**Background**

Event organisers, hotels and music shops want a live act beside a digital piano. We will build a seated humanoid robot that plays the piano with two five-fingered hands and turns to its audience between pieces. It sits on its own bench among visitors, and attendants without robot training look after it.

**Goals**

- Play an unaltered piano: white keys at 23.55 mm pitch with 10 mm dip, tops 619 mm over the floor, black keys 12 mm higher, underside of the keybed at 566 mm.
- Cover at least 18 neighbouring white keys with both hands together, with three-note chords in each hand. Each fingertip must strike only its own key.
- Press with 3 N at any fingertip, at four notes a second.
- Shift a hand by three keys within one second.
- Hold 2 kg in each hand with the arms stretched out, and keep holding when the power fails.
- Let staff change the pose of the legs, which take no part in playing.

**Constraints**

- Seated height up to 1.2 m, bench up to 700 mm wide, mass up to 85 kg without the piano.
- 230 V single-phase supply, rated 2,000 W.
- Nothing may be fixed to the floor. With both arms out and loaded, the robot must stand a 10 degree tilt, and a power cut in full motion must not topple it.
- Emergency stop to IEC 60204-1, category 1, from the bench and from an attendant 4 m away.
- No gap at the turning waist that takes a finger, and no cables outside the arms.
- Indoor use, eight hours a day.
- 50 robots a year. This is a premium product: looks and reliability come before cost.

The maker is a small robotics firm with machining, turning, sheet cutting, printing, woodworking, painting and electronics assembly, and with suppliers for castings, mouldings, forgings, extrusions, drives and standard parts.

The designer's answer:

**Ten fingers on 23.55 mm keys**

I start at the keys, because they fix the hand. A white key is about 22.5 mm wide. A 13 mm fingertip on its middle has 4.8 mm to spare on each side, and everything from waist to knuckle has to share that.

Fingers that spread would reach wider chords, but each would need another joint at the knuckle. The finger frames are 16 mm wide, so only 7.5 mm lies between them. I set the four fingers at the key pitch instead, with the thumb one key further on. A hand covers five neighbouring white keys, and wider intervals are played by moving the arm. That is a real musical limit: one hand cannot strike an octave at once. Whether the pieces need it, the buyer has still to say.

Tendons from the forearm would keep the hand slim, but they would have to cross a bending and a turning wrist, and a hand could not be changed on its own. I put a micro linear servo, 11 mm wide, behind each finger. It pulls a 7.5 mm crank on the first segment, and a crossed bronze link curls the second. In the playing pose the crank's lever is about 7.3 mm, so 95 N gives 0.7 N m. The tip lies some 64 mm ahead of the knuckle, and the linked joint adds the equivalent of 32 mm, which leaves 7 N at the key. The thumb plays almost straight, where both levers are worse, and gives about 5 N.

Unloaded, 34 mm/s on 7.5 mm is 260 degrees a second. The longest stroke is 21 degrees each way, so a note takes 42 / 260 = 0.16 s.

Steady servo pull would make a nylon palm creep, so finger and servo are pinned in one milled aluminium frame and the force stays out of the palm. Two M2 screws hold that unit, which makes a finger a spare part. The thumb has the same drive in a carrier that swings 65 degrees under the palm on two bushed pins. That carrier is printed nylon and takes the servo's pull itself, so its creep is to be tested; if it gives, it must be milled too. A small servo only turns it.

**Long arms without play**

Six axes would place a hand, but they would also dictate where the elbow goes. With seven, the elbow can move clear of bench and body while the fingers stay on their keys. From the shoulder centre it is 586 mm to the wrist flange and about 740 mm to the fingertips.

Motors in the torso would lighten the arms, but belts cannot follow joints that twist 178 degrees each way. Each joint therefore gets its own drive. Planetary gears are cheaper, but 0.1 degree of play at the shoulder moves a fingertip by 740 x 0.00175 = 1.3 mm, and other joints add to it. I choose strain wave gears of 100:1.

The load case is a level arm with 2 kg in the hand, about 0.67 m from the shoulder. The payload asks 2 x 9.81 x 0.67 = 13 N m there, and I estimate 18 N m for the arm itself. The same sum gives 14 N m at the elbow and 5.3 N m at the wrist. Three drive sizes cover this:

- Large, rated 36 N m and 70 peak: waist, shoulder pitch and shoulder roll.
- Medium, rated 19 and 39 peak: arm twist and elbow.
- Small, rated 5.5 and 14 peak: forearm, both wrist axes and neck.

The wrist has almost nothing in hand at rated torque. The next size up has a 68 mm flange, and the wrist barrel is only 66 mm across, so I keep the small drive and rely on its peak for movement.

Spring brakes on the motor shafts hold 0.6, 0.3 and 0.1 N m, which is 60, 30 and 10 N m after the gear. Each is about twice the load or more.

All 17 drives share one build: reducer with crossed roller bearing, frameless motor, brake, driver board and a hollow tube with a 9 mm bore. Housed stock units are too wide for the barrels, so gear sets and brakes are ordered in our own frames. Their makers still have to confirm sizes and ratings.

No cable may show, so loose cores run through the bores from board to board, each with its own small plug. They have a slack turn under each yoke cap, over which the twist spreads, and a loop under each barrel cap, by which the next drive is plugged in.

The links are milled from 6061 billet. At 100 of each a year, castings would need tooling and would still be machined at every bearing seat. The torso frame is a box of two 6.35 mm side plates, a back plate and two milled blocks, and the shoulder drives sit in turned sockets on its sides.

**Standing free with both arms out**

I first check a plywood bench alone, whose front edge is 167 mm ahead of the robot's middle. The payloads and 15 kg of arms pull forward with about 39 N m over that edge. Bench, pelvis, torso and head hold back with about 42. That leaves too little for a sudden stop.

Visible outriggers would trip visitors. I make the bench floor a 19 mm steel plate of 27 kg and run a toe of it out under a rounded housing behind the heels. Its rubber buffers stand at 225 mm. Now about 28 N m pulls against 105. The price is mass, and the plate is most of what makes the bench awkward to carry. Robot and bench together, at 75 kg, must not be lifted by hand: each bench end is to be raised on a jacking trolley. A fixed ledge for it would catch visitors' feet, so two 200 mm lengths of 50 x 50 x 6 mm steel angle come in the box. For a move each is held by two M8 x 30 screws, which pass through the plywood into the edge of the steel floor. An end carries 75 x 9.81 / 2 = 368 N. That acts 25 mm out on the ledge, and the screws sit 25 mm below its top, so it pulls on the pair with another 368 N, which is little for threads in steel. Moving the robot in one piece is still missed: the trolleys' stance has to be worked out before release, and the model has the holes and threads but neither the angles with their screws nor the trolleys.

The plate is bonded into grooves in the plywood ends. The housing bears nothing and is printed. The robot itself bolts to the bench top with four M8 screws from below into a steel seat plate.

Motors in the legs would add mass and cabling for a pose that changes between shows. Hip, knee and ankle are friction hinges: an M10 bolt, a disc spring and a lock nut over a friction disc, with a 10 mm stop pin in an arc slot. I estimate 12 N m of grip, where a 2 kg leg with its weight 0.3 m out asks 6. The bars are laser-cut aluminium.

Body shells, covers and palms are sintered PA12, painted. At 50 robots a year no mould for a chest pays, and printing gives screw posts, ducts and undercuts in one piece. Fingertips are different: 500 identical rubber pieces a year justify a small mould. The bench panels are routed plywood.

**Power, stop and service**

A 48 V, 2 kW supply sits in the bench. All arm, hand and neck drives at rated power take 28 A, the waist 3.3 A, brakes and driver electronics 1.5 A and the logic up to 3 A. That is 36 A, or 1.7 kW.

Two stop buttons in series, one on the bench and one on a pendant with 5 m of lead, work a safety relay. The drives ramp down, and after 0.5 s power is cut and the brakes close. A hold-to-run button on the pendant opens the brakes, so that an arm can be lifted off by hand.

The drives are built and tested first, then screwed into links and sockets. The waist goes on the seat plate, followed by pelvis front, legs, torso frame and head, and then the arms from the shoulder outward. Chest and back close last. Their seam steps forward at the shoulders, so both come off with the arms in place.

**Against the brief**

- Piano left unaltered: met, nothing is fixed to it. Keys covered: met, 21 white keys where 18 are asked, in three hand positions. Three-note chords: met, each finger has its own servo. Playing the black keys: to be tested.
- Striking only its own key: 4.8 mm of room each side of a centred tip, but about 3 at the right thumb, which is drawn some 1.5 mm off its key's middle. Pose or thumb must be trimmed; then to be tested with the arm's real deflection.
- 3 N at a fingertip: met by calculation with the present servos, 5 N at the thumb and 7 at the fingers; open with self-locking ones. Four notes a second: 0.16 s unloaded; to be tested on real keys.
- Three-key shift: 71 mm is 7 degrees at the waist, which turns at up to 90 degrees a second. To start and stop in one second, even 75 kg half a metre out would take 9 of its 36 N m. Met by calculation.
- 2 kg a hand: met at shoulder and elbow if the gears' makers confirm the ratings; to be tested at the wrist, which needs 5.3 of its 5.5 N m; if that falls short, a wider barrel must take the medium drive. The fingers' grip isn't shown: 2 kg is 4.9 N on each of four, to be worked out for the closed hand. Holding without power: met for the arms on the ordered brake ratings, but missed in the hands, whose fingers have no brakes. A load that slips out could hurt a visitor, so before release all servos in the hand, the thumb's swing included, must be replaced by self-locking ones that can still be opened after a stop, should they clamp a visitor's finger; that may cost speed and force at the keys, which are then to be checked again. Such servos, small enough for the hand, are still to be found, and the model has the present ones.
- Leg poses: adjustable by hand, but with the knee bent fully back a heel meets the bench housing, so the stop slot in the thigh bar must end sooner; the grip is to be tested.
- Height 1,090 of 1,200 mm, bench 620 of 700 mm: met. Mass: met at an estimated 75 of 85 kg.
- 230 V and 2,000 W: at rated loads 1.7 kW at 48 V is about 1.9 kW from the mains, if the supply is 90 % efficient. Under 86 % it is missed, so its maker has to give the figure. Short peaks are to be tested; both arms' peaks together would take 58 A of the supply's 42, so their sum must be limited.
- Nothing fixed to the floor: met. Tilt: I estimate 14 degrees forward and 17 backward. This and the power cut in motion are to be tested. The brakes' jolt has to be worked out first: 2 x 60 N m at the shoulders, less the 62 that the load takes, against 105 - 28 = 77 in reserve.
- Stops: both buttons are there, one on 5 m of lead; that every drive has ramped down within the 0.5 s is to be tested. Waist gap: met, about 4 mm at most between pelvis deck and torso rim. Cables inside the arms: met.
- Eight hours a day: to be tested. The voltage converter on the hand board is the hot spot; I estimate 140 C of its permitted 150 in 45 C air with all six servos working, so it needs a better heat path. At four notes a second a finger makes 115,000 strokes in such a day; whether its servo lasts, the maker has to confirm.
- Cost: not costed. Seventeen special drives will dominate it.

design.py (build123d, millimetres) builds the pieces and their assembly, and ends with product, the parts list, where each made piece names the folder of its shop programs. Its other words: bodies: what moves as one, the first standing still; joins: how the copies of a body hold; joints: a tree, each at 0 in the pose drawn; stops: copies that meet at the end of a range; loops: pins that close a linkage; couples: gears, screws, belts and cables; cables: drawn only; order: each copy with the way it comes from, and how far; show: about six seconds of the product at work; beside: lies by the product; yearly: how many are made in a year; spec: the ratings, loads, sizes and flows of such a product; drives: what moves each axis; tools: tool points with their payload. Part 1 of 4:

FILE: design.py
"""Seated piano-playing humanoid. It faces +X; body heights are over the seat."""
import math
from bisect import bisect
from collections import defaultdict
from functools import cache
from itertools import accumulate

from build123d import *


class Sizes:
    def __init__(self, **sizes):
        self.__dict__.update(sizes)


# ---------------------------------------------------------------- skeleton
SEAT = 366
WAIST_X = 5
SHOULDER_X, SHOULDER_Z = 42, 415
NECK_X, NOD_Z = -10, 585
HIP_X, LEG_Y, HIP_Z = 126, 108, 55
THIGH, SHIN, ANKLE_Z = 293, 340, 76
ARM_POSE = {"right": (-40.5, 72, 17, 86.5, -38.5, -68.5, 0.5), "left": (39.5, -79, -16.5, -81.5, 38, 61, 1)}
SHIN_LEAN, FOOT_LIFT = {"right": 19, "left": -14}, {"right": 0, "left": 20}
ARM_AXES = ("shoulder pitch", "shoulder roll", "arm twist", "elbow", "forearm twist", "wrist bend", "wrist roll")
ARM_RANGE = (178, 100, 178, 125, 178, 105, 178)
ARM_SPEED = (180, 180, 180, 180, 240, 240, 240)
SIDES = {"right": -1, "left": 1}

# ---------------------------------------------------------------- screws: ISO 261 pitches, ISO 273 holes, ISO 4762 heads
# Socket screws are class 12.9, and in metal they are set with medium threadlocker.
PITCH = {2: 0.4, 2.5: 0.45, 3: 0.5, 4: 0.7, 5: 0.8, 6: 1, 8: 1.25, 10: 1.5}
CLEAR = {2: 2.2, 2.5: 2.9, 3: 3.4, 4: 4.5, 5: 5.5, 6: 6.6, 8: 9, 10: 10.2}
HEAD = {2: 3.8, 2.5: 4.5, 3: 5.5, 4: 7, 5: 8.5, 6: 10, 8: 13, 10: 16}
DOWEL, DOWEL_R, SUNK = 3, 13, 0.35  # SUNK: a 3 mm wood screw's head under the face


# ---------------------------------------------------------------- joint cartridges; z runs inward from the output face
# The barrels leave no room for housed stock units: flat gear sets of sizes 20, 17 and 14 (70, 60 and 50 across) and the brakes are ordered in these frames.
def cartridge(**sizes):
    c = Sizes(**sizes)
    c.hub = c.gear - 8  # thickness of the output ring
    c.seat = c.gear + 3  # face that bears on the link
    c.motor = c.gear + 7
    c.rear = c.motor + c.stack + 1  # rear bearing
    c.board = c.rear + 21
    c.tie_r = (c.housing + c.stator) / 4
    c.lead_r = c.stator / 2 - 1.6  # terminal posts and pegs
    c.mouth = c.housing / 2 - 10.5  # radius at which the power sockets open
    return c


LARGE = cartridge(name="Large", flange=76, circle=68, bolts=6, pilot=54, square=25, screw=5, screw_length=12, housing=60, stator=50, air=30, stack=22, gear=22, ring=16, brake=43, hold=0.6, bundle=6.4, watts=160, amps=7, rated=36, peak=70)
MEDIUM = cartridge(name="Medium", flange=68, circle=60, bolts=6, pilot=46, square=21, screw=4, screw_length=12, housing=52, stator=43, air=26, stack=15, gear=19, ring=11, brake=36, hold=0.3, bundle=5.6, watts=85, amps=4, rated=19, peak=39)
SMALL = cartridge(name="Small", flange=59, circle=52, bolts=4, pilot=38, square=18, screw=3, screw_length=10, housing=44, stator=35, air=23, stack=12, gear=17, ring=11, brake=28, hold=0.1, bundle=5.2, watts=35, amps=2, rated=5.5, peak=14)
RATIO = 100
BEARING_BORE, BEARING_D, BEARING_W, BEARING_LIP = 15, 24, 5, 21  # 6802-2RS, sealed on both sides
SHAFT_COLLAR, SHAFT_BORE, TUBE_D, TUBE_WALL = 17.5, 11, 10, 0.5
TUBE_STOP, TUBE_BEARING_W = 1, 4  # the output ring's shoulder for the cable tube; 6700-2RS, 10 x 15 x 4
BRAKE_HUB = Sizes(flats=18, d=19.6, shoulder=13.3, end=14.8, play=0.1, seat=15.03)  # a hexagon with turned corners; heights over the rear bearing
BRAKE_DISC = Sizes(z=10.5, thick=1.4, air=0.1)
TIE_ANGLES = 55, 180, 300  # uneven, so that shield and board go on one way only
PHASE_Y, THERMISTOR_Y, BRAKE_Y = (8, 0, -8), (4, -4), (1.8, -1.8)
POWER_ANGLE, CONTROL_ANGLE, CONTROL_SETBACK = 128, 86, 2.5  # incoming sockets; the outgoing ones mirror them
PILOT_DEPTH, OUTPUT_PLATE, CABLE_HOLE = 2, 5, 12
PRESS, SLIP = 0.02, 0.05
DOWEL_HOLE, FLANGE_DOWEL_HOLE, CUFF_KEY_HOLE = 3.1, 3.2, 4.1  # in links, reducer flange and wrist ring: the pilots centre, the dowels only clock
LEAD_HOLE, POST_D, POST_GAP, SHIELD_WEB, INNER_SEAL = 2, 1.8, 1.5, 7.5, 3
LAND, LAND_HEIGHT, RELIEF = 4, 2.5, 9.525  # the board stands on three lands, clear of the shield's rim
ENCODER = Sizes(d=28, rings=16.5, gap=0.5, header=11)  # rings: their tops, over the rear bearing
WAVE_GAP, BUSH_BORE, BUSH_LENGTH = 0.7, 9, 5  # room of the bearing's wave spring; cable bush
PCB, PCB_HOLE = 1.6, 11

# ---------------------------------------------------------------- arms: a barrel about Z, a tube along X
SEAM_GAP, LINK_WALL, SINK, YOKE_CAP, CAP_WALL = 0.6, 3, 10, 10, 2.2
UPPER_ARM = Sizes(name="Upper arm", cross=LARGE, twist=MEDIUM, d=84, half=63, seam=-19, cap=16, nose=8, tip=20, tube=78, length=156, step=70, ring=42, blend=6, band=8)
FOREARM = Sizes(name="Forearm", cross=MEDIUM, twist=SMALL, d=76, half=55, seam=-16, cap=14, nose=8, tip=18, tube=66, length=134, step=62, ring=42, blend=6, band=8)
WRIST = Sizes(name="Wrist", cross=SMALL, twist=SMALL, d=66, half=48, seam=-14, cap=12, nose=7, tip=16, tube=66, length=114, step=43, ring=35, blend=4, band=0)
SHOULDER_YOKE = Sizes(name="Shoulder", link=UPPER_ARM, d=80, reach=78, stub=60, screw=25, dome=47, crown=24, arm=33, slant=30)
ELBOW_YOKE = Sizes(name="Elbow", link=FOREARM, d=78, reach=103, stub=74, screw=35, dome=55, crown=14, arm=26, slant=22)
WRIST_YOKE = Sizes(name="Wrist", link=WRIST, d=66, reach=75, stub=55, screw=25, dome=40, crown=11, arm=24, slant=30)
RING_WIDTH, RING_DEPTH, YOKE_BLEND, BAND_RISE = 2.5, 1.2, 4.1, 0.8

# ---------------------------------------------------------------- hands: X forward from the wrist roll output, the right thumb on +Y
WRIST_RING_D, WRIST_RING_X, SPIGOT_D, SPIGOT_X = 68, 5, 44, 11
CUFF = Sizes(d=52, floor=11.3, end=14.3, hole=14, land=25.6, screw_x=8, angles=(70, 180, 290), inserts=((16.5, 6), (-16.5, 6), (0, -17.5)), key=4, key_z=-11)  # the hand's metal socket; angles: from its back
PALM = [(5.3, -30, 30, -28, 28, 2), (20, -40, 35, -27, 30, (2.2, 2.4)), (40, -52, 41, -20, 36, (2.8, 3.2)), (60, -53, 42, -5, 41, (3.4, 4.5)), (72, -53, 42, 7, 43, (4, 5)), (82, -53, 42, 19, 43, (4, 5))]
KNUCKLE_X, KNUCKLE_Z, PALM_TILT, PALM_SPLIT, PALM_BACK, PALM_FRONT = 80, 31, 23, 3, -61, -9.5
KNUCKLE_BUMP = Sizes(x=-15, length=50, r=10, rise=2.2)
KEY_PITCH, KEY_DIP = 23.55, 10  # thumb and fingers lie over five neighbouring white keys
INDEX_Y, FINGER_W, TONGUE_W, FINGER_BEND, FINGER_POSE = 30, 17, 12, 85, 25
PROXIMAL, LONG_TIP, SHORT_TIP, TIP_D, TIP_PEG, END_TONGUE = 34, 42, 38, 13, 9, 9
PIN, PIN_RUN, PIN_HELD, LUG_R = 2, 2.03, 1.98, 7.5
PIN_HEAD, CLIP = Sizes(d=3.2, thick=0.6), Sizes(groove=1.5, mouth=1.28, d=4, thick=0.4)  # DIN 6799
KNUCKLE = Sizes(width=16, slot=TONGUE_W + 0.4, tail=-47, top=-2, floor=-13.6, web=3, foot=(-41, -24), screws=(-36, -26), play=0.3)  # each finger's frame; behind the knuckle
FINGER_BUSH, SWING_BUSH = Sizes(d=3, length=3), Sizes(pin=4, d=6, length=4)
CRANK, LINK_R, LINK_T = 7.5, 5, 1.52
SERVO_EYE, SERVO_SIDE, SERVO_LENGTH = (-43, -7.5), 11, 31
SERVO_RATED, SERVO_PEAK, SERVO_SPEED = 95, 160, 34  # newtons, and mm a second without load
THUMB_AT, THUMB_SPLAY, THUMB_RISE, THUMB_SWING, THUMB_W = (58, 51, 6), 3, 11, 65, 18
SWING_Y, SWING_Z, SWING_ARMS, SWING_SERVO, SWING_GAP = 14, -8, ((18.7, 25.7), (44.3, 50)), (26, 44), 0.3  # the carrier's two arms and the servo between them, along X
SWING_HUB, SWING_LUG, SWING_KEEPER = 11, 59, 55.6  # a screw across the front bore keeps its pin and bush in
HORN = Sizes(thick=3, hub=9, tip=6, screws=(11, 20), teeth=15, root=3.5, spline=4)  # the swing servo's lever
HAND_BOARD = Sizes(x=-44, length=28, width=50, screws=21, front=12, rear=-8, fingers=(20.4, 6.4, -6.4, -20.4), thumb=13.4, inlets=(8.2, -7.2))

# ---------------------------------------------------------------- shells: rows of height, right, left, back, front, fullness, widest line
WALL, SHELL_SEAM, SEAM_X = 2.5, 0.4, 8
TORSO = [(143.6, -87, 87, -72, 82, 2.3, 4), (200, -96, 96, -78, 85, 2.4, 4), (270, -116, 116, -94, 93, (2.7, 2.3), 6), (340, -148, 148, -106, 107, (2.8, 2.2), 14), (400, -180, 180, -108, 118, (2.9, 2.2), 24),
         (440, -185, 185, -102, 119, (2.9, 2.2), 26), (468, -172, 172, -91, 116, (2.9, 2.2), 26), (487, -124, 124, -81, 103, (2.7, 2.2), 14), (500, -74, 74, -70, 68, 2.2, -2)]
FLANK_Y, ARM_HOLE, NECK_HOLE, HAUNCH_Y = 170, 92, 98, 135
ARM_DISH = Sizes(x=33, z=411, d=112, depth=5)  # leaves a ridge over each shoulder
COLLAR = 10  # thickness of the shell round the neck
BREAST, SPINE, PANEL_RISE = [(-104, 462, 8), (0, 432, 160), (104, 462, 8), (108, 372, 40), (48, 292, 30), (-48, 292, 30), (-108, 372, 40)], [(-84, 462, 14), (84, 462, 14), (74, 350, 90), (36, 160, 10), (-36, 160, 10), (-74, 350, 90)], 2
PELVIS = [(0.5, -131, 131, -121, 108, 2.5, 0), (14, -138, 138, -127, 115, 2.5, 0), (45, -139, 139, -126, 120, 2.5, 0), (82, -135, 135, -119, 121, 2.5, 0), (114, -124, 124, -107, 117, 2.4, 2), (133, -110, 110, -97, 109, 2.2, 4), (143, -98, 98, -90, 101, 2.1, 5)]
DECK_Z, DECK_HOLE = 140, 158  # closes the pelvis under the torso's rim, with a gap that takes no finger
SLEEVE = [(501.6, -72, 72, -68, 65, 2.2, -2), (506, -58, 58, -59, 46, 2.1, -6), (513, -45, 45, -51, 33, 2, -9), (527, -38, 38, -47, 27, 2, -10), (550, -37, 37, -47, 27, 2, -10)]
SKULL = [(524, -42, 42, -22, 67, 2.6, 10), (545, -54, 54, -47, 75, (2.3, 2.6), 0), (570, -64, 64, -65, 79, (2.1, 2.4), -6), (600, -72, 72, -78, 81, (2, 2.4), -10), (645, -77, 77, -89, 81, (2, 2.4), -14), (724, -74, 74, -92, 75, (2, 2.5), -16)]
CROWN, JAW = (42, "dome"), ((90, 529), (-110, 555))
VISOR_W, VISOR_T, VISOR_CHORD = 100, 2, ((72, 537), (-60, 701))  # the visor ends short of the nape
EAR, EAR_RISE = [(31, 556, 10), (37, 689, 32), (-66, 684, 10), (-62, 615, 70), (-24, 556, 20)], 5
LAMP_X, LAMP_Z, LAMP_W, LAMP_H = 3, 646, 10, 29
NAPE_HOLES, NAPE_HOLE_D = [(-60, y, 640) for y in (-38, 38)], 6  # the shell is one piece, so they hold no screws

# ---------------------------------------------------------------- frame
SEAT_PLATE, SIDE_PLATE, TRAY, LEG_BAR, FOOT_PLATE = 7.94, 6.35, 3.04, 9.53, 4.76
SEAT_BOLTS = [(x, y) for x in (-55, 50) for y in (-80, 80)]
SOCKET_LENGTH, SOCKET_D, SOCKET_FLANGE, SOCKET_FOOT, SOCKET_CIRCLE = 100, 84, 112, 8, 98
FRAME_Y, FRAME_BACK, FRAME_TOP = 50, -45, 483
WAIST_Z = SEAT_PLATE + SOCKET_LENGTH + SINK
WAIST_BLOCK = Sizes(front=45, low=WAIST_Z - PILOT_DEPTH, high=WAIST_Z + 20, screws=(-32, 0, 32))
NECK_BLOCK = Sizes(front=25, low=FRAME_TOP - 16, high=FRAME_TOP, screws=(-30, 10))
NECK_Z = FRAME_TOP - 3 + SMALL.seat
SHOULDER_Y = FRAME_Y + SIDE_PLATE + SOCKET_LENGTH + SINK - PILOT_DEPTH + SHOULDER_YOKE.reach
TRAY_SCREW_Y, SLEEVE_SCREWS = 34, [(NECK_X, y) for y in (-41, 41)]
SHELL_SCREWS = [(s * y, z) for y, z in ((66, 215), (92, 335)) for s in (-1, 1)]
PELVIS_SCREWS, PELVIS_POST_X = [(s * y, z) for y, z in ((72, 28), (64, 100)) for s in (-1, 1)], -66
PELVIS_TABS = [(-8, y) for y in (-104, 104)]
POWER_BOARD = Sizes(z=215, width=84, height=100, holes=(74, 90), stand=8,
                    plugs={"drive": (10, -36), "logic": (-15, -36), "right": (-24, 26), "left": (24, 26), "neck": (0, 26), "computer": (-5, 41), "bus": (-20, 41), "fan": (17, 41)})
COMPUTER = Sizes(z=345, width=100, height=110, depth=32, holes=(75, 75))  # VESA 75
CABLE_SLOT = COMPUTER.z - COMPUTER.height / 2 - 10
FAN = Sizes(z=434, side=60, depth=10, holes=50, bore=57)
VENTS = Sizes(width=3.5, pitch=7, count=7, inlet=272, length=60)  # slots in the back: low for the inlet, at the fan for the outlet
DRIVE_CABLE = Sizes(d=10, hole=20, x=84, y=10, screw=22, band=12, thick=1.5)  # it rises in front of the waist drive, to a clip on the waist block
BRACKET = Sizes(foot=44, thick=11, ring=68, stem=44)
NOD_Y = -BRACKET.thick / 2 + 3 - SMALL.seat
CARRIER = Sizes(top=NOD_Z + 42, width=44, reach=24, thick=4.76, bend=6, beam=7)
HEAD_SCREWS, FACE_X = [(NECK_X + x, 8) for x in (-12, 12)], 50
CAMERA_Z, DISPLAY_Z = 662, 596

# ---------------------------------------------------------------- legs
THIGH_W, HIP_R, KNEE_R, THIGH_EDGE = 104, 44, 41, 15
HIP_BOSS, KNEE_BOSS = Sizes(d=64, rise=5), Sizes(d=58, rise=2)
CALF = [(-34, -39, 39, -34, 34, 4.5), (22, -39, 39, -36, 36, 4.5), (100, -39, 39, -47, 47, 4.5), (220, -39, 39, -47, 47, 4.5), (333, -37, 37, -41, 41, 4)]
HEEL, TOE = -68, 174
SHOE = [(HEEL, -40, 40, -60, 60, 3), (0, -43, 43, -70, 70, 3), (55, -45, 45, -63, 63, 3), (110, -47, 47, -50, 50, 3), (TOE, -44, 44, -44, 44, 3)]
ANKLE_R, ANKLE_W, ANKLE_WALL, ANKLE_CAP, SOLE = 42, 82, 7, 72, 4
BAR_END, BAR_W, DISC_D, DISC_T, STOP_R, STOP_PIN = 60, 30, 28, 1, 20, 10
DISC_SPRING = Sizes(thick=1.5, height=1.7)  # DIN 2093, 2.2 high when free
BAR_Y = (LEG_BAR + DISC_T) / 2
HIP_RANGE, KNEE_RANGE, ANKLE_RANGE = (-17, 6), (62, 112), (-112, -68)  # each link's slope against the one before
THIGH_SCREWS, SHIN_SCREWS, POST_SCREWS, SHOE_SCREWS = (75, 205), (90, 260), (-16, 16), (-46, 110)

# ---------------------------------------------------------------- bench and piano
BENCH_BACK, BENCH_FRONT, BENCH_W, PLY, REBATE = -141, 170, 620, 18, 6
BENCH_FOOT, BENCH_FLOOR, DOOR_SCREW_Z = 3, 20, (60, 180, 300)  # rubber strips keep the bench from slewing
BASE = Sizes(thick=19.05, play=0.6, toe=242, width=250, foot=30, feet=((225, -100), (225, 100)), lift=(-20, 130))  # the steel floor, and its toe under the front housing; lift: threads in its edges for the angles by which the bench is jacked up
LID_SEAM = Sizes(z=SEAT - 33, width=3.175, depth=2)
NOSE = Sizes(depth=82, width=370, height=340, screws=[(y, z) for y in (-110, 110) for z in (70, 275)])
SUPPLY = Sizes(y=-90, z=195, size=(41, 290, 140), screws=(304, 100))
RELAY = Sizes(y=170, z=200, size=(90, 110, 100), screws=(124, 70))
FUSES = Sizes(y=0, z=305, size=(30, 90, 40), screws=(104, 24))
STOP_AT, STOP_PANEL, INLET_AT = (0, 235), 6, (-220, 90)
PENDANT = Sizes(y=100, z=120, size=(64, 150, 44), lead=6, gland=(170, 60), screws=(84, 30))  # parked in its holder
KEY_X, KEY_Z, PIANO_Y, WHITE_KEYS, KEY_LENGTH = 552, 253, -49, 52, 148
KEY_T, KEY_GAP, KEY_FLOOR, KEY_STEMS, KEY_STEM = 12, 1, 45, (30, 120), 8  # KEY_FLOOR: under the keys' tops
THUMB_KEY, SHIFT, PLAYED = {"right": 23, "left": 29}, 3, range(16, 37)  # white keys, counted from the highest
PIANO_W, CHEEK, PIANO_BACK, PIANO_TOP, KEYBED = 1370, 30, 965, 562, 200
SCREEN_FOOT, SCREEN_HEAD, SCREEN_W = (702, 262), (812, 540), 1100
ADAPTER = 170, 70, 40

X, Y, Z = Vector(1, 0, 0), Vector(0, 1, 0), Vector(0, 0, 1)
CUT, KEEP = Mode.SUBTRACT, Mode.INTERSECT
UPRIGHT = Plane((0, 0, 0), x_dir=Z, z_dir=X)
STANDING = (Align.CENTER, Align.CENTER, Align.MIN)


# ================================================================ features
def polar(r, angle, z=0):
    return Vector(r * math.cos(math.radians(angle)), r * math.sin(math.radians(angle)), z)


def square(side, z=0, other=None):
    return [Vector(a * side / 2, b * (other or side) / 2, z) for a, b in ((1, 1), (-1, 1), (-1, -1), (1, -1))]


def side_plane(y):
    """Sketch plane with x and z as its axes; it extrudes toward -Y."""
    return Plane.XZ.offset(-y)


def rods(d, starts, way, length, mode=Mode.ADD):
    with Locations(*[Plane(Vector(p), z_dir=way) for p in starts]):
        Cylinder(d / 2, length, align=STANDING, mode=mode)


def block(xs, ys, zs, mode=Mode.ADD, on=Location()):
    with Locations(on * Pos(*(min(s) for s in (xs, ys, zs)))):
        Box(*(abs(b - a) for a, b in (xs, ys, zs)), align=Align.MIN, mode=mode)


def outline(points, plane=Plane.XY):
    """A polygon whose corners (u, v, radius) are rounded."""
    with BuildSketch() as sketch:
        Polygon(*[p[:2] for p in points], align=None)
        for u, v, r in (p for p in points if len(p) == 3):
            fillet(sketch.vertices().sort_by_distance((u, v, 0))[0], r)
    face = sketch.face()
    return plane * (face if face.normal_at().Z > 0 else -face)


def turned(profile, axis=Axis.Z, mode=Mode.ADD):
    """Revolves corners (radius, height) about Z, or (x, radius) about X."""
    revolve(outline(profile, Plane.XZ), axis, mode=mode)


def egg(r, tip, distance, plane=Plane.XY):
    """Two circles on X joined by their tangents."""
    angle = math.degrees(math.acos((r - tip) / distance))
    a, b = polar(r, angle), polar(tip, angle) + X * distance
    with BuildSketch(plane) as sketch:
        with BuildLine():
            ThreePointArc(a, (-r, 0), (a.X, -a.Y))
            Line((a.X, -a.Y), (b.X, -b.Y))
            ThreePointArc((b.X, -b.Y), (distance + tip, 0), b)
            Line(b, a)
        make_face()
    return sketch.sketch


def holes(d, places, way, depth, kind="drill"):
    """A hole pattern. kind: drill, flat (counterbore), point (blind), ream, ream blind, tap (blind), tap through or sink (ISO 10642)."""
    return Sizes(d=d, places=[Vector(p) for p in places], way=Vector(way).normalized(), depth=depth, kind=kind)


def drill(patterns):
    for h in patterns:
        rods(CLEAR[h.d] if h.kind == "sink" else h.d, h.places, h.way, h.depth, CUT)
        if h.kind == "tap":
            rods(round(h.d - PITCH[h.d], 2), h.places, h.way, h.depth + 3 * PITCH[h.d], CUT)
        if h.kind == "ream blind":
            rods(round(h.d - 0.2, 1), h.places, h.way, h.depth + 1, CUT)
        if h.kind == "point":
            with Locations(*[Plane(p + h.way * h.depth, z_dir=h.way) for p in h.places]):
                Cone(h.d / 2, 0, 0.3 * h.d, align=STANDING, mode=CUT)
        if h.kind == "sink":
            with Locations(*[Plane(p, z_dir=h.way) for p in h.places]):
                Cone(1.12 * h.d, 0, 1.12 * h.d, align=STANDING, mode=CUT)


def flange_bolts(c, at=Location(), z=None):
    return [(at * Pos(polar(c.circle / 2, (k + 0.5) * 360 / c.bolts, c.seat if z is None else z))).position for k in range(c.bolts)]


def along(at, way):
    return (at * Pos(way)).position - at.position


def seat_holes(c, at, depth=8, kind="tap"):
    """The link's threads for the cartridge that stands at `at`."""
    return holes(3, flange_bolts(c, at), along(at, Z), depth, kind)


def output_holes(c, at, depth=OUTPUT_PLATE):
    """Screw, dowel and cable holes in the plate that lies on the output at `at`."""
    places = lambda points: [(at * Pos(p)).position for p in points]
    way = along(at, -Z)
    return [holes(CLEAR[c.screw], places(square(c.square)), way, depth), holes(DOWEL_HOLE, places([X * DOWEL_R]), way, depth, "ream"), holes(CABLE_HOLE, places([Vector()]), way, depth)]


# ================================================================ lofted bodies
def section(x, y0, y1, z0, z1, n, mid, slope, side):
    """The outline across X at x: y0 to y1 wide at height mid, z0 to z1 high. n: 2 an ellipse, 3 full, 6 nearly square; (above, below) if they differ. Both halves lean in from mid by slope, the draft."""
    y, half, edges = (y0 + y1) / 2, (y1 - y0) / 2, []
    for high, power in zip((z1 - mid, z0 - mid), n if isinstance(n, tuple) else (n, n)):
        if abs(high) < 1e-6:
            edges.append(Edge.make_line((x, y1, mid), (x, y0, mid)))
            continue
        lean = min(slope * abs(high), 0.6 * half)
        turns = [k * math.pi / 400 for k in range(401)]
        rise = [abs(math.sin(t)) ** (2 / power) if 0 < k < 400 else 0 for k, t in enumerate(turns)]
        fine = [Vector(x, y + (half - lean * r) * math.copysign(abs(math.cos(t)) ** (2 / power), math.cos(t)), mid + high * r) for t, r in zip(turns, rise)]
        run = [0, *accumulate((b - a).length for a, b in zip(fine, fine[1:]))]
        spots = [(bisect(run, s := run[-1] * k / 12) - 1, s) for k in range(1, 12)]
        points = [fine[0], *(fine[i] + (fine[i + 1] - fine[i]) * ((s - run[i]) / (run[i + 1] - run[i])) for i, s in spots), fine[-1]]
        ways = [Vector(0, -lean, way * high).normalized() * (run[-1] / 12) for way in (1, -1)]
        edges.append(Edge.make_spline(points, ways, parameters=list(range(13)), scale=False))
    return Wire([edges[side < 0], Edge.make_line((x, y0, mid), (x, y1, mid))] if side else edges)


def rounded(s, depth, how):
    """Rows that close the end s over depth: a "dome", a barrel about "y" or "z" (which narrows at its tip, for draft), or "flat" with an edge of that radius."""
    x, y0, y1, z0, z1, n, mid = s
    y, out = (y0 + y1) / 2, []
    for f in (0.12, 0.2, 0.3, 0.4, 0.5, 0.6, 0.7, 0.8, 0.87, 0.93, 0.97, 0.99, 1):
        fy, fz = {"dome": (f, f), "y": (1, f), "z": (f, 1 - (1 - f) ** 4 * 1.3), "flat": (1, 1)}[how]
        edge = abs(depth) * (1 - f) * (how == "flat")
        out.append((x + depth * (1 - math.sqrt(1 - f * f)), y + (y0 - y) * fy + edge, y + (y1 - y) * fy - edge, mid + (z0 - mid) * fz + edge, mid + (z1 - mid) * fz - edge, n, mid))
    return out


def even(rows):
    """Rows at even steps, on curves that pass through the given ones and never overshoot them: a loft through uneven sections bulges."""
    flat = [(*r[:5], *(r[5] if isinstance(r[5], tuple) else (r[5], r[5])), r[6]) for r in rows]
    steps = [math.hypot(b[0] - a[0], max(abs(v - u) for u, v in zip(a[1:5], b[1:5]))) for a, b in zip(flat, flat[1:])]
    rates = [[(v - u) / h for u, v in zip(a, b)] for a, b, h in zip(flat, flat[1:], steps)]
    slopes = [rates[0], *([2 * p * q / (p + q) if p * q > 0 else 0 for p, q in zip(a, b)] for a, b in zip(rates, rates[1:])), rates[-1]]
    out, count = [], min(max(round(sum(steps) / 15), 20), 40)
    for i in range(count):
        s, k = i * sum(steps) / (count - 1), 0
        while k < len(steps) - 1 and s > steps[k]:
            s, k = s - steps[k], k + 1
        t, h = s / steps[k], steps[k]
        r = [(1 + 2 * t) * (1 - t) ** 2 * a + t * (1 - t) ** 2 * h * p + t * t * (3 - 2 * t) * b + t * t * (t - 1) * h * q for a, b, p, q in zip(flat[k], flat[k + 1], slopes[k], slopes[k + 1])]
        out.append((*r[:5], (r[5], r[6]), r[7]))
    return out


def laid(rows, wall, start, end, past):
    rows = [(*r[:5], r[5] if len(r) > 5 else 2.5, r[6] if len(r) > 6 else (r[3] + r[4]) / 2) for r in rows]
    if wall:
        slope = lambda k, i: (rows[min(k + 1, len(rows) - 1)][i] - rows[max(k - 1, 0)][i]) / (rows[min(k + 1, len(rows) - 1)][0] - rows[max(k - 1, 0)][0])
        rows = [(r[0], *(r[i] + wall * math.hypot(1, slope(k, i)) * (1 if i % 2 else -1) for i in range(1, 5)), *r[5:]) for k, r in enumerate(rows)]
    for way, how in ((1, start), (-1, end)):
        first, rest = (rows[0], rows[1:]) if way > 0 else (rows[-1], rows[-2::-1])
        first = (first[0] + way * (wall if how else -past * bool(wall)), *first[1:])
        rows = ((rounded(first, way * max(how[0] - wall, 1), how[1]) if how else [first]) + rest)[::way]
    return even(rows)


def body(rows, wall=0.0, start=None, end=None, side=0, past=1.0, draft=0, at=Plane.XY):
    """A smooth solid along X through rows (x, y0, y1, z0, z1, n, mid); n and mid may be left off; mid = z0 (a flat bottom) is for solid bodies with square or dome ends only.
    start, end: (depth, "dome", "y", "z" or "flat") closes that end inside the first or last x, round or with an edge radius, and the next row lies further in than depth; None cuts it square and leaves it open.
    With wall: the room inside, which runs past an open end. side: 1 or -1 gives only what lies above or below mid; a room then reaches 1 past it, so that a half shell is the one less the other. at: where X, Y and Z lie."""
    rows = [(*r[:6], r[6] - side * bool(wall)) for r in laid(rows, wall, start, end, past)]
    near = [(rows[max(k - 1, 0)], rows[min(k + 1, len(rows) - 1)]) for k in range(len(rows))]
    steep = [min(math.hypot(1, max(abs(b[1] - a[1]), abs(b[2] - a[2])) / (b[0] - a[0])), 4) for a, b in near]
    return Solid.make_loft([at * section(*r, math.tan(math.radians(draft)) * s, side) for r, s in zip(rows, steep)])


# ================================================================ joint cartridge
def housing_profile(c):
    """The pilot is pressed into the reducer; the front bearing slides in, and is bonded as its wave spring sets it."""
    front, end, flange, r, lip, bore = c.gear - 1.5, c.rear + 2, c.flange / 2 - 0.03, c.housing / 2, BEARING_LIP / 2, BEARING_D / 2 + 0.015
    pilot, floor = c.pilot / 2 + 0.01 + PRESS, c.gear + 1 - WAVE_GAP
    return [(lip, front), (pilot - 0.4, front), (pilot, front + 0.4), (pilot, c.gear), (flange, c.gear), (flange, c.seat - 0.4), (flange - 0.4, c.seat), (r, c.seat), (r, end),
            (c.stator / 2 + 0.3, end), (c.stator / 2, end - 0.3), (c.stator / 2, c.motor), (c.stator / 2 - 3.5, c.motor), (c.stator / 2 - 3.5, c.motor - 1), (bore + 0.3, c.motor - 1), (bore, c.motor - 1.3), (bore, floor), (lip, floor)]


def tie_places(c, z):
    return [polar(c.tie_r, a, z) for a in TIE_ANGLES]


def flange_dowel(c):
    return Vector(c.circle / 2, 0, c.gear)


def housing_holes(c):
    return [holes(CLEAR[3], flange_bolts(c, z=c.gear), Z, 3), holes(DOWEL - PRESS, [flange_dowel(c)], Z, 3, "ream"), holes(2, tie_places(c, c.rear + 2), -Z, 8, "tap")]


def stator_peg_hole(c):
    return [holes(LEAD_HOLE, [(-c.lead_r, 0, c.motor)], -Z, 2.5, "point")]


def make_motor_housing(c):
    with BuildPart() as part:
        turned(housing_profile(c))
        drill(housing_holes(c) + stator_peg_hole(c))
    return part.part


def shield_profile(c):
    z, spigot, r, lip, bore = c.rear, c.stator / 2 - 0.015, c.housing / 2, BEARING_LIP / 2, BEARING_D / 2 - 0.005
    return [(bore + 0.3, z), (spigot - 0.4, z), (spigot, z + 0.4), (spigot, z + 2), (r, z + 2), (r, c.board), (c.stator / 2 + 0.7, c.board), (c.stator / 2, c.board - 0.7), (c.stator / 2, z + SHIELD_WEB),
            (c.brake / 2 + SLIP / 2, z + SHIELD_WEB), (c.brake / 2 + SLIP / 2, z + 6), (lip, z + 6), (lip, z + BEARING_W), (bore, z + BEARING_W), (bore, z + 0.3)]


def terminals(c, ys, z, side=1):
    """The motor's stand on +X, the brake's on -X."""
    return [Vector(side * math.sqrt(c.lead_r**2 - y * y), y, z) for y in ys]


def shield_holes(c):
    return [holes(CLEAR[2], tie_places(c, c.board), -Z, c.board - c.rear - 2), holes(LEAD_HOLE, [*terminals(c, PHASE_Y + THERMISTOR_Y, c.rear), (-c.lead_r, 0, c.rear)], Z, SHIELD_WEB)]


def rim_reliefs(c):
    """Arcs from land to land: start, middle and end."""
    short = math.degrees(2 * math.asin((LAND + RELIEF) / 4 / c.tie_r))
    return [[polar(c.tie_r, t) for t in (a + short, (a + b) / 2, b - short)] for a, b in zip(TIE_ANGLES, (*TIE_ANGLES[1:], TIE_ANGLES[0] + 360))]


def make_end_shield(c):
    with BuildPart() as part:
        turned(shield_profile(c))
        with BuildSketch(Plane.XY.offset(c.board)):
            for arc in rim_reliefs(c):
                SlotArc(Edge.make_three_point_arc(*arc), RELIEF)
        extrude(amount=-LAND_HEIGHT, mode=CUT)
        drill(shield_holes(c))
    return part.part


SHAFT_SEAT, TUBE_SEAT = BEARING_BORE + 0.01, TUBE_D + 0.01  # m5
SHAFT_END = BRAKE_HUB.end - TUBE_BEARING_W  # over the rear bearing; the tube's bearing stands on it


def shaft_seats(c):
    return (c.hub + 0.5 + INNER_SEAL, c.motor - 1), (c.rear, c.rear + SHAFT_END)


def shaft_profile(c, stock=0):
    """stock: what turning leaves on the seats for grinding."""
    ((front, _), (_, end)), r, lead, collar, bore = shaft_seats(c), SHAFT_SEAT / 2 + stock, 0.3 + stock, SHAFT_COLLAR / 2, SHAFT_BORE / 2
    return [(bore, front), (r - lead, front), (r, front + lead), (r, c.motor - 1), (collar, c.motor - 1), (collar, c.rear - 0.3), (collar - 0.3, c.rear), (r, c.rear), (r, end - lead), (r - lead, end),
            (bore + 0.7, end), (bore, end - 0.7)]


def make_rotor_shaft(c):
    with BuildPart() as part:
        turned(shaft_profile(c))
    return part.part


def make_ring(inner, outer, low, high, edge=0):
    with BuildPart() as part:
        turned([(inner / 2, low), (outer / 2, low), (outer / 2, high), (inner / 2, high)])
        if edge:
            chamfer(part.edges().filter_by(GeomType.CIRCLE), edge)
    return part.part


def make_wave_spring():
    """Three waves, as it sits; it is 1.5 high when free."""
    r, width, thick, steps = BEARING_D / 2 - 1.1, 1.8, 0.25, 12
    lift = lambda k: (WAVE_GAP - thick) * (0, 0, 1, 1)[k % 4]
    with BuildPart() as part:
        for k in range(steps):
            for n in (k, k + 1):
                with BuildSketch(Plane(polar(r, 360 * n / steps, lift(n) + thick / 2), x_dir=polar(1, 360 * n / steps), z_dir=polar(1, 360 * n / steps + 90))):
                    Rectangle(width, thick)
            loft(ruled=True)
    return part.part


TUBE_LEADS = (0.25, 1), (0.2, 0.2)  # depth and length of the lead-in for seal and output ring, and of that for the bearing


def tube_ends(c):
    return TUBE_STOP, c.rear + ENCODER.rings


def make_cable_tube(c):
    """Ground all along. It is pressed home on the output ring's shoulder, and its far end runs in a bearing in the brake hub."""
    (low, high), (front, rear), r, bore = tube_ends(c), TUBE_LEADS, TUBE_SEAT / 2, TUBE_D / 2 - TUBE_WALL
    with BuildPart() as part:
        turned([(bore, low), (r - front[0], low), (r, low + front[1]), (r, high - rear[1]), (r - rear[0], high), (bore, high)])
    return part.part


def make_reducer_body(c):
    """Circular spline and outer race of the crossed roller bearing."""
    front, race = c.gear - c.ring, c.pilot / 2
    with BuildPart() as part:
        turned([(race + 3, front), (c.flange / 2 - 0.5, front), (c.flange / 2 - 0.02, front + 0.5), (c.flange / 2 - 0.02, c.gear), (race + 0.3, c.gear), (race + 0.01, c.gear - 0.3), (race + 0.01, c.gear - 1.8), (race - 1.95, c.gear - 1.8),
                (race - 1.95, c.hub + 0.1), (race + SLIP, c.hub + 0.1), (race + SLIP, front + 2), (race + 3, front + 2)])
        rods(CLEAR[3], flange_bolts(c, z=front), Z, c.ring, CUT)
        rods(FLANGE_DOWEL_HOLE, [flange_dowel(c)], -Z, 6, CUT)
    return part.part


def make_reducer_output(c):
    """Inner race and flexspline."""
    race, bore, way = c.pilot / 2, TUBE_D / 2, TUBE_D / 2 - TUBE_WALL
    with BuildPart() as part:
        turned([(way + 0.4, 0), (race - 0.4, 0), (race, 0.4), (race, c.hub), (race - 2, c.hub), (race - 2, c.gear - 2), (race - 2.6, c.gear - 2), (race - 2.6, c.hub), (bore + 0.4, c.hub), (bore, c.hub - 0.4),
                (bore, TUBE_STOP), (way, TUBE_STOP), (way, 0.4)])
        rods(c.screw, square(c.square), Z, c.hub - 1, CUT)
        rods(DOWEL - PRESS, [X * DOWEL_R], Z, 5, CUT)
    return part.part


def output_threads(c):
    return [{"male": False, "d": c.screw, "pitch": PITCH[c.screw], "from": list(p), "to": list(p + Z * (c.hub - 1))} for p in square(c.square)]


def make_wave_generator(c):
    """Its hub is pressed home against the front bearing's inner ring."""
    bore, r, hub, front = (BEARING_BORE - PRESS) / 2, (c.pilot - 5.3) / 2, SHAFT_COLLAR / 2, c.hub + 0.5
    with BuildPart() as part:
        turned([(bore, front), (r - 0.3, front), (r, front + 0.3), (r, c.gear - 2), (hub, c.gear - 2), (hub, c.gear + 1), (bore + 0.3, c.gear + 1), (bore, c.gear + 0.7)])
    return part.part


def make_inner_seal():
    """Runs on the cable tube and keeps the gear's grease from the brake."""
    r, lip = BEARING_BORE / 2, TUBE_D / 2
    with BuildPart() as part:
        turned([(r, 0), (r, INNER_SEAL), (lip + 0.8, INNER_SEAL), (lip, 0.8), (lip, 0.3), (lip + 0.6, 0.3), (r - 1, INNER_SEAL - 1), (r - 1, 0)])
    return part.part


def make_output_seal(c):
    front, race = c.gear - c.ring, c.pilot / 2
    with BuildPart() as part:
        turned([(race, front), (race + 0.4, front), (race + 2, front + 1), (race + 2, front), (race + 3, front), (race + 3, front + 2), (race + 1.6, front + 2), (race, front + 0.5)])
    return part.part


def make_stator(c):
    """Potted, with a peg that clocks it and five insulated posts whose pins plug into the board."""
    with BuildPart() as part:
        add(make_ring(c.air + 1, c.stator - SLIP, c.motor, c.motor + c.stack, 0.4))
        rods(LEAD_HOLE - SLIP, [(-c.lead_r, 0, c.motor)], -Z, 2)
        rods(POST_D, terminals(c, PHASE_Y + THERMISTOR_Y, c.board - POST_GAP), -Z, c.board - POST_GAP - c.rear + 1.5)
    return part.part


def make_rotor(c):
    return make_ring(SHAFT_COLLAR + SLIP, c.air, c.motor + 0.5, c.motor + c.stack - 0.5, 0.3)


def make_brake(c):
    """Its lug lies outside the encoder's ring, with a peg into the shield and two posts for the coil."""
    z, r, bore = c.rear + 6, c.brake / 2, BRAKE_HUB.d / 2 + 0.3
    low, high = c.rear + BRAKE_DISC.z - BRAKE_DISC.air, c.rear + BRAKE_DISC.z + BRAKE_DISC.thick + BRAKE_DISC.air
    with BuildPart() as part:
        turned([(bore, z), (r - 0.3, z), (r, z + 0.3), (r, z + 7), (bore, z + 7), (bore, high), (r - 1.5, high), (r - 1.5, low), (bore, low)])
        block((1 - r, -c.lead_r - 1.1), (-3, 3), (c.rear + SHIELD_WEB + 0.1, z + 7))
        rods(LEAD_HOLE - SLIP, [(-c.lead_r, 0, z + 3)], -Z, 5)
        rods(POST_D, terminals(c, BRAKE_Y, z + 6, -1), Z, c.board - POST_GAP - z - 6)
    return part.part


def brake_hub_profile():
    """Its nose is pressed home against the rear bearing's inner ring; the motor's encoder ring stands on its shoulder. The tube's bearing slides into its end, and is bonded."""
    h, nose, bore, seat = BRAKE_HUB, SHAFT_COLLAR / 2, BEARING_BORE / 2 - 0.005, BRAKE_HUB.seat / 2
    return [(bore + 0.3, BEARING_W), (nose, BEARING_W), (nose, BEARING_W + 0.6), (h.d / 2, BEARING_W + 0.6), (h.d / 2, h.shoulder - 0.3), (h.d / 2 - 0.3, h.shoulder), (nose, h.shoulder),
            (nose, h.end - 0.3), (nose - 0.3, h.end), (seat + 0.3, h.end), (seat, h.end - 0.3), (seat, SHAFT_END), (bore, SHAFT_END - 0.3), (bore, BEARING_W + 0.3)]


def make_brake_hub():
    with BuildPart() as part:
        turned(brake_hub_profile())
        with BuildSketch():
            RegularPolygon(BRAKE_HUB.flats / 2, 6, major_radius=False)
        extrude(amount=BRAKE_HUB.end, mode=KEEP)
    return part.part


def make_brake_disc(c):
    """It floats along the hub's hexagon, and so runs clear of both faces when the brake lifts."""
    with BuildPart() as part:
        with BuildSketch(Plane.XY.offset(c.rear + BRAKE_DISC.z)):
            Circle(c.brake / 2 - 2)
            RegularPolygon((BRAKE_HUB.flats + BRAKE_HUB.play) / 2, 6, major_radius=False, mode=CUT)
        extrude(amount=BRAKE_DISC.thick)
    return part.part


def make_motor_encoder_ring():
    bore, top = (SHAFT_COLLAR + SLIP) / 2, ENCODER.rings - BRAKE_HUB.shoulder
    with BuildPart() as part:
        turned([(bore, 0), (13, 0), (13, top), (9.5, top), (9.5, 1.2), (bore, 1.2)])
    return part.part


def make_output_encoder_ring():
    """Its boss stands on the inner ring of the tube's bearing."""
    bore, top = (TUBE_SEAT + 0.02) / 2, ENCODER.rings - BRAKE_HUB.end
    with BuildPart() as part:
        turned([(bore, 0), (bore + 0.6, 0), (bore + 0.6, 0.5), (8.5, 0.5), (8.5, top), (bore, top)])
    return part.part


def encoder_headers(z=0):
    return [Vector(0, s * ENCODER.header, z) for s in (1, -1)]


def make_encoder_head():
    """Hangs under the driver board by two headers; its two coils each read one ring."""
    low = ENCODER.rings + ENCODER.gap + SMALL.rear - SMALL.board
    with BuildPart() as part:
        add(make_ring(PCB_HOLE, ENCODER.d, low, low + PCB))
        for p in encoder_headers():
            block((-2, 2), (p.Y - 1.2, p.Y + 1.2), (low + PCB, 0))
    return part.part


def make_grommet(c):
    """Slit, so that it closes round the leads; it takes their pull and twist off the plugs."""
    bore, r = c.bundle / 2, PCB_HOLE / 2
    with BuildPart() as part:
        turned([(bore, -1), (r - 0.3, -1), (r + 0.5, -0.2), (r + 0.5, 0), (r, 0), (r, PCB), (r + 1, PCB), (r + 1, PCB + 1), (bore + 0.6, PCB + 1), (bore, PCB + 0.4)])
    return part.part


def make_driver_board(c):
    with BuildPart() as part:
        with BuildSketch():
            Circle((c.housing + 1) / 2)
            Circle(PCB_HOLE / 2, mode=CUT)
            with Locations(*tie_places(c, 0)):
                Circle(CLEAR[2] / 2, mode=CUT)
        extrude(amount=PCB)
    return part.part


def socket_profile():
    r, flange, seat, bore, top = SOCKET_D / 2, SOCKET_FLANGE / 2, SOCKET_LENGTH + SINK - LARGE.seat, LARGE.flange / 2 + 0.01, SOCKET_LENGTH
    return [(r - 3, 0), (flange - 0.5, 0), (flange, 0.5), (flange, SOCKET_FOOT), (r, SOCKET_FOOT), (r, top - 0.5), (r - 0.5, top), (bore + 0.5, top), (bore, top - 0.5), (bore, seat),
            (LARGE.housing / 2 + 1, seat), (LARGE.housing / 2 + 1, seat - 10), (r - 3, seat - 10)]


SOCKET_OUTPUT = Plane((0, 0, SOCKET_LENGTH + SINK), x_dir=X, z_dir=-Z).location


def socket_bolts(z=0):
    return [polar(SOCKET_CIRCLE / 2, 45 + 90 * k, z) for k in range(4)]


def socket_holes():
    return [seat_holes(LARGE, SOCKET_OUTPUT, 10, "tap through"), holes(CLEAR[6], socket_bolts(), Z, SOCKET_FOOT)]


def make_joint_socket():
    with BuildPart() as part:
        turned(socket_profile())
        drill(socket_holes())
    return part.part


# ================================================================ arm links
CROSS_RING, TWIST_RING, CABLE_WAY, CABLE_WELL = 10, 8, 9, 9


def cross_place(link):
    return Pos(0, 0, link.seam - SINK)


def facing_x(x):
    return Plane((x, 0, 0), x_dir=Z, z_dir=-X).location


def twist_place(link):
    return facing_x(link.length + SEAM_GAP + PILOT_DEPTH)


def stub_place(yoke):
    return facing_x(PILOT_DEPTH - yoke.reach)


def barrel_outline(link, inset, z):
    return egg(link.d / 2 - inset, link.tip - inset, link.d / 2 + link.nose - link.tip, Plane.XY.offset(z))


def cap_screw_x(link):
    return link.d / 2 + link.nose - 7


def tube_seat(link):
    return twist_place(link).position.X - link.twist.seat


@cache
def housing_outside(link):
    r, top, slope = link.tube / 2, link.half - link.cap, link.seam + 4
    with BuildPart() as neck:
        band = [(link.length - link.band - 1.5, r, 4.5), (link.length - link.band, r + BAND_RISE), (link.length, r + BAND_RISE)] if link.band else [(link.length, r)]
        turned([(0, 0), (0, r - 4), (link.step + 12, r, 300), *band, (link.length, 0)], Axis.X)
        extrude(outline([(-1, 2), (link.step - 3, slope, 6), (link.step + 3, -r - 1), (-1, -r - 1)], Plane.XZ), amount=r + 1, both=True, mode=CUT)
        fillet([e for e in neck.edges() if e.center().Z < 1 and 1 < e.center().X < link.step + 4 and e.geom_type != GeomType.LINE], 2.5)
    with BuildPart() as part:
        rods(link.d, [(0, 0, link.seam)], Z, 3 - link.seam)
        extrude(barrel_outline(link, 0, 3), amount=top - 3)
        add(neck.part)
        joint = [e for e in part.edges() if 3.5 < e.center().Z < top - 1 and 0 < e.center().X < link.d / 2 + link.nose + 1 and e.geom_type not in (GeomType.LINE, GeomType.CIRCLE)]
        fillet(joint, link.blend)
    return part.part


def link_pockets(link):
    """Round pockets behind the seats: place, way in, diameter, depth."""
    c, top, seat = link.cross, link.half - link.cap, link.seam - SINK + link.cross.seat
    return [(Vector(0, 0, top), -Z, link.d - 2 * LINK_WALL, top - seat - CROSS_RING), (Vector(0, 0, seat), Z, c.housing + 2, CROSS_RING),
            (Vector(tube_seat(link), 0, 0), -X, link.twist.housing + 2, tube_seat(link) - link.step - 7)]


def link_chamber(link):
    """The undercut that thins the tube's wall."""
    start = tube_seat(link) - TWIST_RING
    return Vector(start, 0, 0), -X, link.tube - 2 * LINK_WALL - 1, start - link.step - 7


def link_holes(link):
    passage, floor = link.twist.housing / 2 - 1, link.step + 7
    return [seat_holes(link.cross, cross_place(link), CROSS_RING, "tap through"), seat_holes(link.twist, twist_place(link), TWIST_RING, "tap through"),
            holes(2.5, [(cap_screw_x(link), 0, link.half - link.cap)], -Z, 6, "tap"), holes(passage, [(floor, 0, passage / 2 + 1)], -X, floor - link.d / 2 + 9, "flat")]


def link_seats(link):
    """The two bored seats: place, way in, diameter, depth."""
    return [(Vector(0, 0, link.seam), Z, link.cross.flange + 0.02, link.cross.seat - SINK), (Vector(link.length, 0, 0), -X, link.twist.flange + 0.02, link.length - tube_seat(link))]


def counterbore(start, way, d, depth, lead=0.4):
    rods(d, [start], way, depth, CUT)
    with Locations(Plane(start, z_dir=way)):
        Cone(d / 2 + lead, d / 2, lead, align=STANDING, mode=CUT)


def make_link_housing(link):
    with BuildPart() as part:
        add(housing_outside(link))
        for start, way, d, depth in (*link_pockets(link), link_chamber(link)):
            rods(d, [start], way, depth, CUT)
        for seat in link_seats(link):
            counterbore(*seat)
        drill(link_holes(link))
    return part.part


def cap_shell(profile, d, height, edge, lip):
    """A hollow cap on z = 0 with a round lip below; profile(inset, z) is its outline."""
    spigot = d - 2 * LINK_WALL - 0.6
    with BuildPart() as room:
        rods(spigot - 3.2, [Z * -lip], Z, lip + 2)
        extrude(profile(CAP_WALL, 2), amount=height - 2 - CAP_WALL)
        fillet(room.edges().group_by(Axis.Z)[-1], edge - CAP_WALL - 0.5)
    with BuildPart() as part:
        extrude(profile(0, 0), amount=height)
        fillet(part.edges().group_by(Axis.Z)[-1], edge)
        chamfer(part.edges().group_by(Axis.Z)[0], 0.4)
        rods(spigot, [Vector()], -Z, lip)
    return part.part, room.part


def finish_cap(shell, room, screw, height, ring):
    with BuildPart() as inside:
        add(room)
        rods(9, [(screw, 0, 0)], Z, height, CUT)
        add(make_ring(ring - 2 * RING_WIDTH - 3, ring + 3, height - CAP_WALL - 0.8, height), mode=CUT)
    with BuildPart() as part:
        add(shell)
        add(inside.part, mode=CUT)
        block((screw - 12, screw + 12), (-10, 10), (-4, 0), CUT)
        rods(CLEAR[2.5], [(screw, 0, 0)], Z, 3, CUT)
        rods(5.2, [(screw, 0, 3)], Z, height, CUT)
        add(make_ring(ring - 2 * RING_WIDTH - 0.2, ring + 0.2, height - RING_DEPTH, height + 1), mode=CUT)
    return part.part


def make_barrel_cap(link):
    shell, room = cap_shell(lambda inset, z: barrel_outline(link, inset, z), link.d, link.cap, link.cap - 4, 2.5)
    return finish_cap(shell, room, cap_screw_x(link), link.cap, link.ring)


def disc(d, z):
    with BuildSketch(Plane.XY.offset(z)) as sketch:
        Circle(d / 2)
    return sketch.sketch


def yoke_screw_x(link):
    return link.d / 2 - 7


def make_yoke_cap(link):
    shell, room = cap_shell(lambda inset, z: disc(link.d - 2 * inset, z), link.d, YOKE_CAP, 7, 2)
    return finish_cap(shell, room, yoke_screw_x(link), YOKE_CAP, link.ring)

def cap_ring_profile(d):
    r = d / 2
    return [(r - RING_WIDTH, 0), (r, 0), (r, RING_DEPTH), (r - 0.4, RING_DEPTH + 0.4), (r - RING_WIDTH + 0.4, RING_DEPTH + 0.4), (r - RING_WIDTH, RING_DEPTH)]


def make_cap_ring(d):
    with BuildPart() as part:
        turned(cap_ring_profile(d))
    return part.part


def yoke_levels(yoke):
    """Heights of the cup's rim, the output face, the underside of its plate and the cup's foot."""
    link = yoke.link
    return link.seam - SEAM_GAP, link.seam - SINK, link.seam - SINK - OUTPUT_PLATE, YOKE_CAP - link.half


def dome_screw_z(yoke):
    return yoke.d / 2 - 8


@cache
def yoke_outside(yoke):
    link, r = yoke.link, yoke.d / 2
    rim, _, _, foot = yoke_levels(yoke)
    waist = -(yoke.stub + link.d / 2) / 2 + 4
    with BuildPart() as part:
        for x, half, low, high in ((-yoke.stub, r - 0.5, 0.5 - r, r - 0.5), (waist, yoke.arm + 3, (foot - r) / 2 + 2, r / 3), (-link.d / 8, yoke.arm, foot + 1.5, rim + 16)):
            with BuildSketch(Plane.YZ.offset(x)):
                with Locations((0, (low + high) / 2)):
                    Ellipse((high - low) / 2, half, rotation=90)
        loft()
        rods(link.d, [(0, 0, foot)], Z, 1.5 * link.d)
        fillet([e for e in part.edges() if abs(math.hypot((e @ 0.5).X, (e @ 0.5).Y) - link.d / 2) < 0.01 and e.geom_type not in (GeomType.LINE, GeomType.CIRCLE)], YOKE_BLEND)
        block((-yoke.reach, link.d), (-link.d, link.d), (rim, 2 * link.d), CUT)
        rods(yoke.d, [(-yoke.stub, 0, 0)], -X, yoke.reach - yoke.stub)
    return part.part


def yoke_well(yoke):
    """The pocket under the cup's plate, with a boss for the cap's screw."""
    wall, x, boss, corner = yoke.link.d / 2 - LINK_WALL, yoke_screw_x(yoke.link), 4, 4.2
    centre = polar(wall - corner, math.degrees(math.acos(((wall - corner) ** 2 + x**2 - (boss + corner) ** 2) / (2 * (wall - corner) * x))))
    a, b = centre.normalized() * wall, X * x + (centre - X * x).normalized() * boss
    middle, other = centre + ((a + b) / 2 - centre).normalized() * corner, lambda p: (p.X, -p.Y)
    with BuildSketch() as sketch:
        with BuildLine():
            ThreePointArc(a, (-wall, 0), other(a))
            ThreePointArc(other(a), other(middle), other(b))
            ThreePointArc(other(b), (x - boss, 0), b)
            ThreePointArc(b, middle, a)
        make_face()
    return Pos(0, 0, yoke_levels(yoke)[3]) * sketch.face()


def yoke_cup(yoke):
    rim, face, _, _ = yoke_levels(yoke)
    return Vector(0, 0, rim), -Z, yoke.link.d - 5.5, rim - face - PILOT_DEPTH


def yoke_groove(yoke):
    """Lightens the stub: inner and outer diameter, depth."""
    return yoke.link.cross.pilot + 3.5, yoke.d - 2 * LINK_WALL, yoke.reach - yoke.stub - OUTPUT_PLATE


def stub_plate(yoke):
    return yoke.reach - yoke.stub - PILOT_DEPTH


def yoke_cable_way(yoke):
    """The slanted cable hole: where it leaves the cup's wall, its direction, and the well under the dome that it meets."""
    link = yoke.link
    _, _, plate, foot = yoke_levels(yoke)
    way = Vector(-math.cos(math.radians(yoke.slant)), 0, math.sin(math.radians(yoke.slant)))
    mouth = Vector(LINK_WALL - link.d / 2, 0, max(plate - 3.5, foot + 8.5))
    return mouth, way, -(yoke.stub + yoke.dome) / 2 - 0.5


def yoke_holes(yoke):
    link, c = yoke.link, yoke.link.cross
    return [*output_holes(c, cross_place(link)), *output_holes(c, stub_place(yoke), stub_plate(yoke)), holes(2.5, [(yoke_screw_x(link), 0, yoke_levels(yoke)[3])], Z, 6, "tap")]


def yoke_jig_holes(yoke):
    mouth, way, well = yoke_cable_way(yoke)
    rim, run = yoke_levels(yoke)[0], (well - mouth.X) / way.X
    return [holes(2.5, [(-yoke.stub, 0, dome_screw_z(yoke))], -X, OUTPUT_PLATE, "tap through"), holes(CABLE_WELL, [(well, 0, rim)], -Z, rim - mouth.Z - run * way.Z + 2, "point"),
            holes(CABLE_WAY, [mouth - way * 9], way, run + 9, "point")]


def yoke_seats(yoke):
    link, c = yoke.link, yoke.link.cross
    return [(Vector(0, 0, link.seam - SINK + PILOT_DEPTH), -Z, c.pilot + 0.02, PILOT_DEPTH), (Vector(-yoke.reach, 0, 0), X, c.pilot + 0.02, PILOT_DEPTH)]


def make_yoke(yoke):
    (_, _, plate, foot), (inner, outer, deep) = yoke_levels(yoke), yoke_groove(yoke)
    with BuildPart() as part:
        add(yoke_outside(yoke))
        start, way, d, depth = yoke_cup(yoke)
        rods(d, [start], way, depth, CUT)
        extrude(yoke_well(yoke), amount=plate - foot, dir=Z, mode=CUT)
        add(Plane.YZ.offset(-yoke.reach) * make_ring(inner, outer, 0, deep), mode=CUT)
        for seat in yoke_seats(yoke):
            counterbore(*seat)
        drill(yoke_holes(yoke) + yoke_jig_holes(yoke))
    return part.part


def make_yoke_dome(yoke):
    r, rim, z = yoke.d / 2, yoke_levels(yoke)[0], dome_screw_z(yoke)
    bend = 0.38 * (yoke.stub - yoke.dome)

    def dome(inset):
        turned([(-yoke.stub - inset, 0), (-yoke.stub - inset, r - inset), (-yoke.stub + bend - inset / 2, r - inset, 8 - inset), (-yoke.dome - inset, yoke.crown + 3 - inset / 2, 14 - inset), (-yoke.dome - inset, 0)], Axis.X)

    with BuildPart() as room:
        dome(CAP_WALL)
        rods(9, [(-yoke.reach, 0, z)], X, yoke.reach, CUT)
    with BuildPart() as part:
        dome(0)
        add(room.part, mode=CUT)
        block((-yoke.reach, 0), (-r - 1, r + 1), (-r - 1, rim + 0.2), CUT)
        rods(CLEAR[2.5], [(-yoke.stub, 0, z)], X, 3, CUT)
        rods(5.2, [(3 - yoke.stub, 0, z)], X, 30, CUT)
    return part.part


# ================================================================ hands; a finger lies along X and bends about +Y
PALM_FRAME = Pos(KNUCKLE_X, 0, KNUCKLE_Z) * Rot(0, -PALM_TILT, 0)
THUMB_FRAME = Pos(THUMB_AT) * Rot(0, 0, THUMB_SPLAY) * Rot(0, -THUMB_RISE, 0)
FINGER_Y = [INDEX_Y - KEY_PITCH * k for k in range(4)]
HAND_MIDDLE = sum(FINGER_Y) / 4
HALF_BEND = math.radians(FINGER_BEND / 2)
CRANK_PIN = Vector(math.sin(HALF_BEND), 0, -math.cos(HALF_BEND)) * CRANK
LINK_ROOT = Vector(math.sin(HALF_BEND), 0, math.cos(HALF_BEND)) * LINK_R
LINK_END = Vector(LINK_ROOT.X, 0, -LINK_ROOT.Z)
LINK_LENGTH = (X * PROXIMAL + LINK_END - LINK_ROOT).length
SERVO_PIN = Vector(SERVO_EYE[0], 0, SERVO_EYE[1])
COVER_SCREWS = [(-22, HAND_MIDDLE + y) for y in (-KEY_PITCH, KEY_PITCH)]
CUFF_SCREWS = [Vector(0, math.sin(math.radians(a)), math.cos(math.radians(a))) for a in CUFF.angles]
SWING_SCREWS = [(38, y) for y in (-5, 5)]  # from the servo's shaft
HORN_X, KNUCKLE_FOOT = SWING_ARMS[0][1] - HORN.thick, KNUCKLE.floor - KNUCKLE.web
THUMB_LEAD = -37.5, -2.5  # where the lead leaves the carrier


def handed(part, side):
    with BuildPart() as copy:
        add(part if side == "right" else part.mirror(Plane.XZ))
    return copy.part


def cross_holes(d, places, reach=60):
    rods(d, [Vector(p) - Y * reach for p in places], Y, 2 * reach, CUT)


def pivots(d, places, width):
    """Holes that are reamed through both cheeks in one pass."""
    return holes(d, [Vector(p) + Y * width / 2 for p in places], -Y, width, "ream")


def upright(p):
    """A point of the hand, as the wrist ring and the cuff see it."""
    return UPRIGHT.to_local_coords(Vector(p))


def wrist_ring_profile():
    r, spigot, pilot = WRIST_RING_D / 2, SPIGOT_D / 2, SMALL.pilot / 2 + 0.01
    return [(pilot + 0.4, -PILOT_DEPTH), (r - 1, -PILOT_DEPTH), (r, 1 - PILOT_DEPTH), (r, WRIST_RING_X - 2), (r - 2, WRIST_RING_X), (spigot, WRIST_RING_X), (spigot, SPIGOT_X - 0.5), (spigot - 0.5, SPIGOT_X),
            (CABLE_HOLE / 2, SPIGOT_X), (CABLE_HOLE / 2, 0), (pilot, 0), (pilot, 0.4 - PILOT_DEPTH)]


def wrist_ring_holes():
    return [holes(6, square(SMALL.square, SPIGOT_X), -Z, SPIGOT_X - OUTPUT_PLATE, "flat"), holes(CLEAR[3], square(SMALL.square), Z, OUTPUT_PLATE), holes(DOWEL_HOLE, [X * DOWEL_R], Z, SPIGOT_X, "ream"),
            holes(CUFF_KEY_HOLE, [upright(Z * CUFF.key_z)], Z, SPIGOT_X, "ream"), *(holes(3, [upright(way * SPIGOT_D / 2 + X * CUFF.screw_x)], -upright(way), 5.2, "tap") for way in CUFF_SCREWS)]


def make_wrist_ring():
    with BuildPart() as part:
        turned(wrist_ring_profile())
        drill(wrist_ring_holes())
    return part.part


def cuff_profile():
    r, bore, hole = CUFF.d / 2, SPIGOT_D / 2 + 0.015, CUFF.hole / 2
    return [(bore + 0.5, WRIST_RING_X), (r, WRIST_RING_X), (r, CUFF.end - 0.5), (r - 0.5, CUFF.end), (hole + 0.8, CUFF.end), (hole, CUFF.end - 0.8), (hole, CUFF.floor), (bore, CUFF.floor), (bore, WRIST_RING_X + 0.5)]


def cuff_inserts(x):
    return [Vector(x, y, z) for y, z in CUFF.inserts]
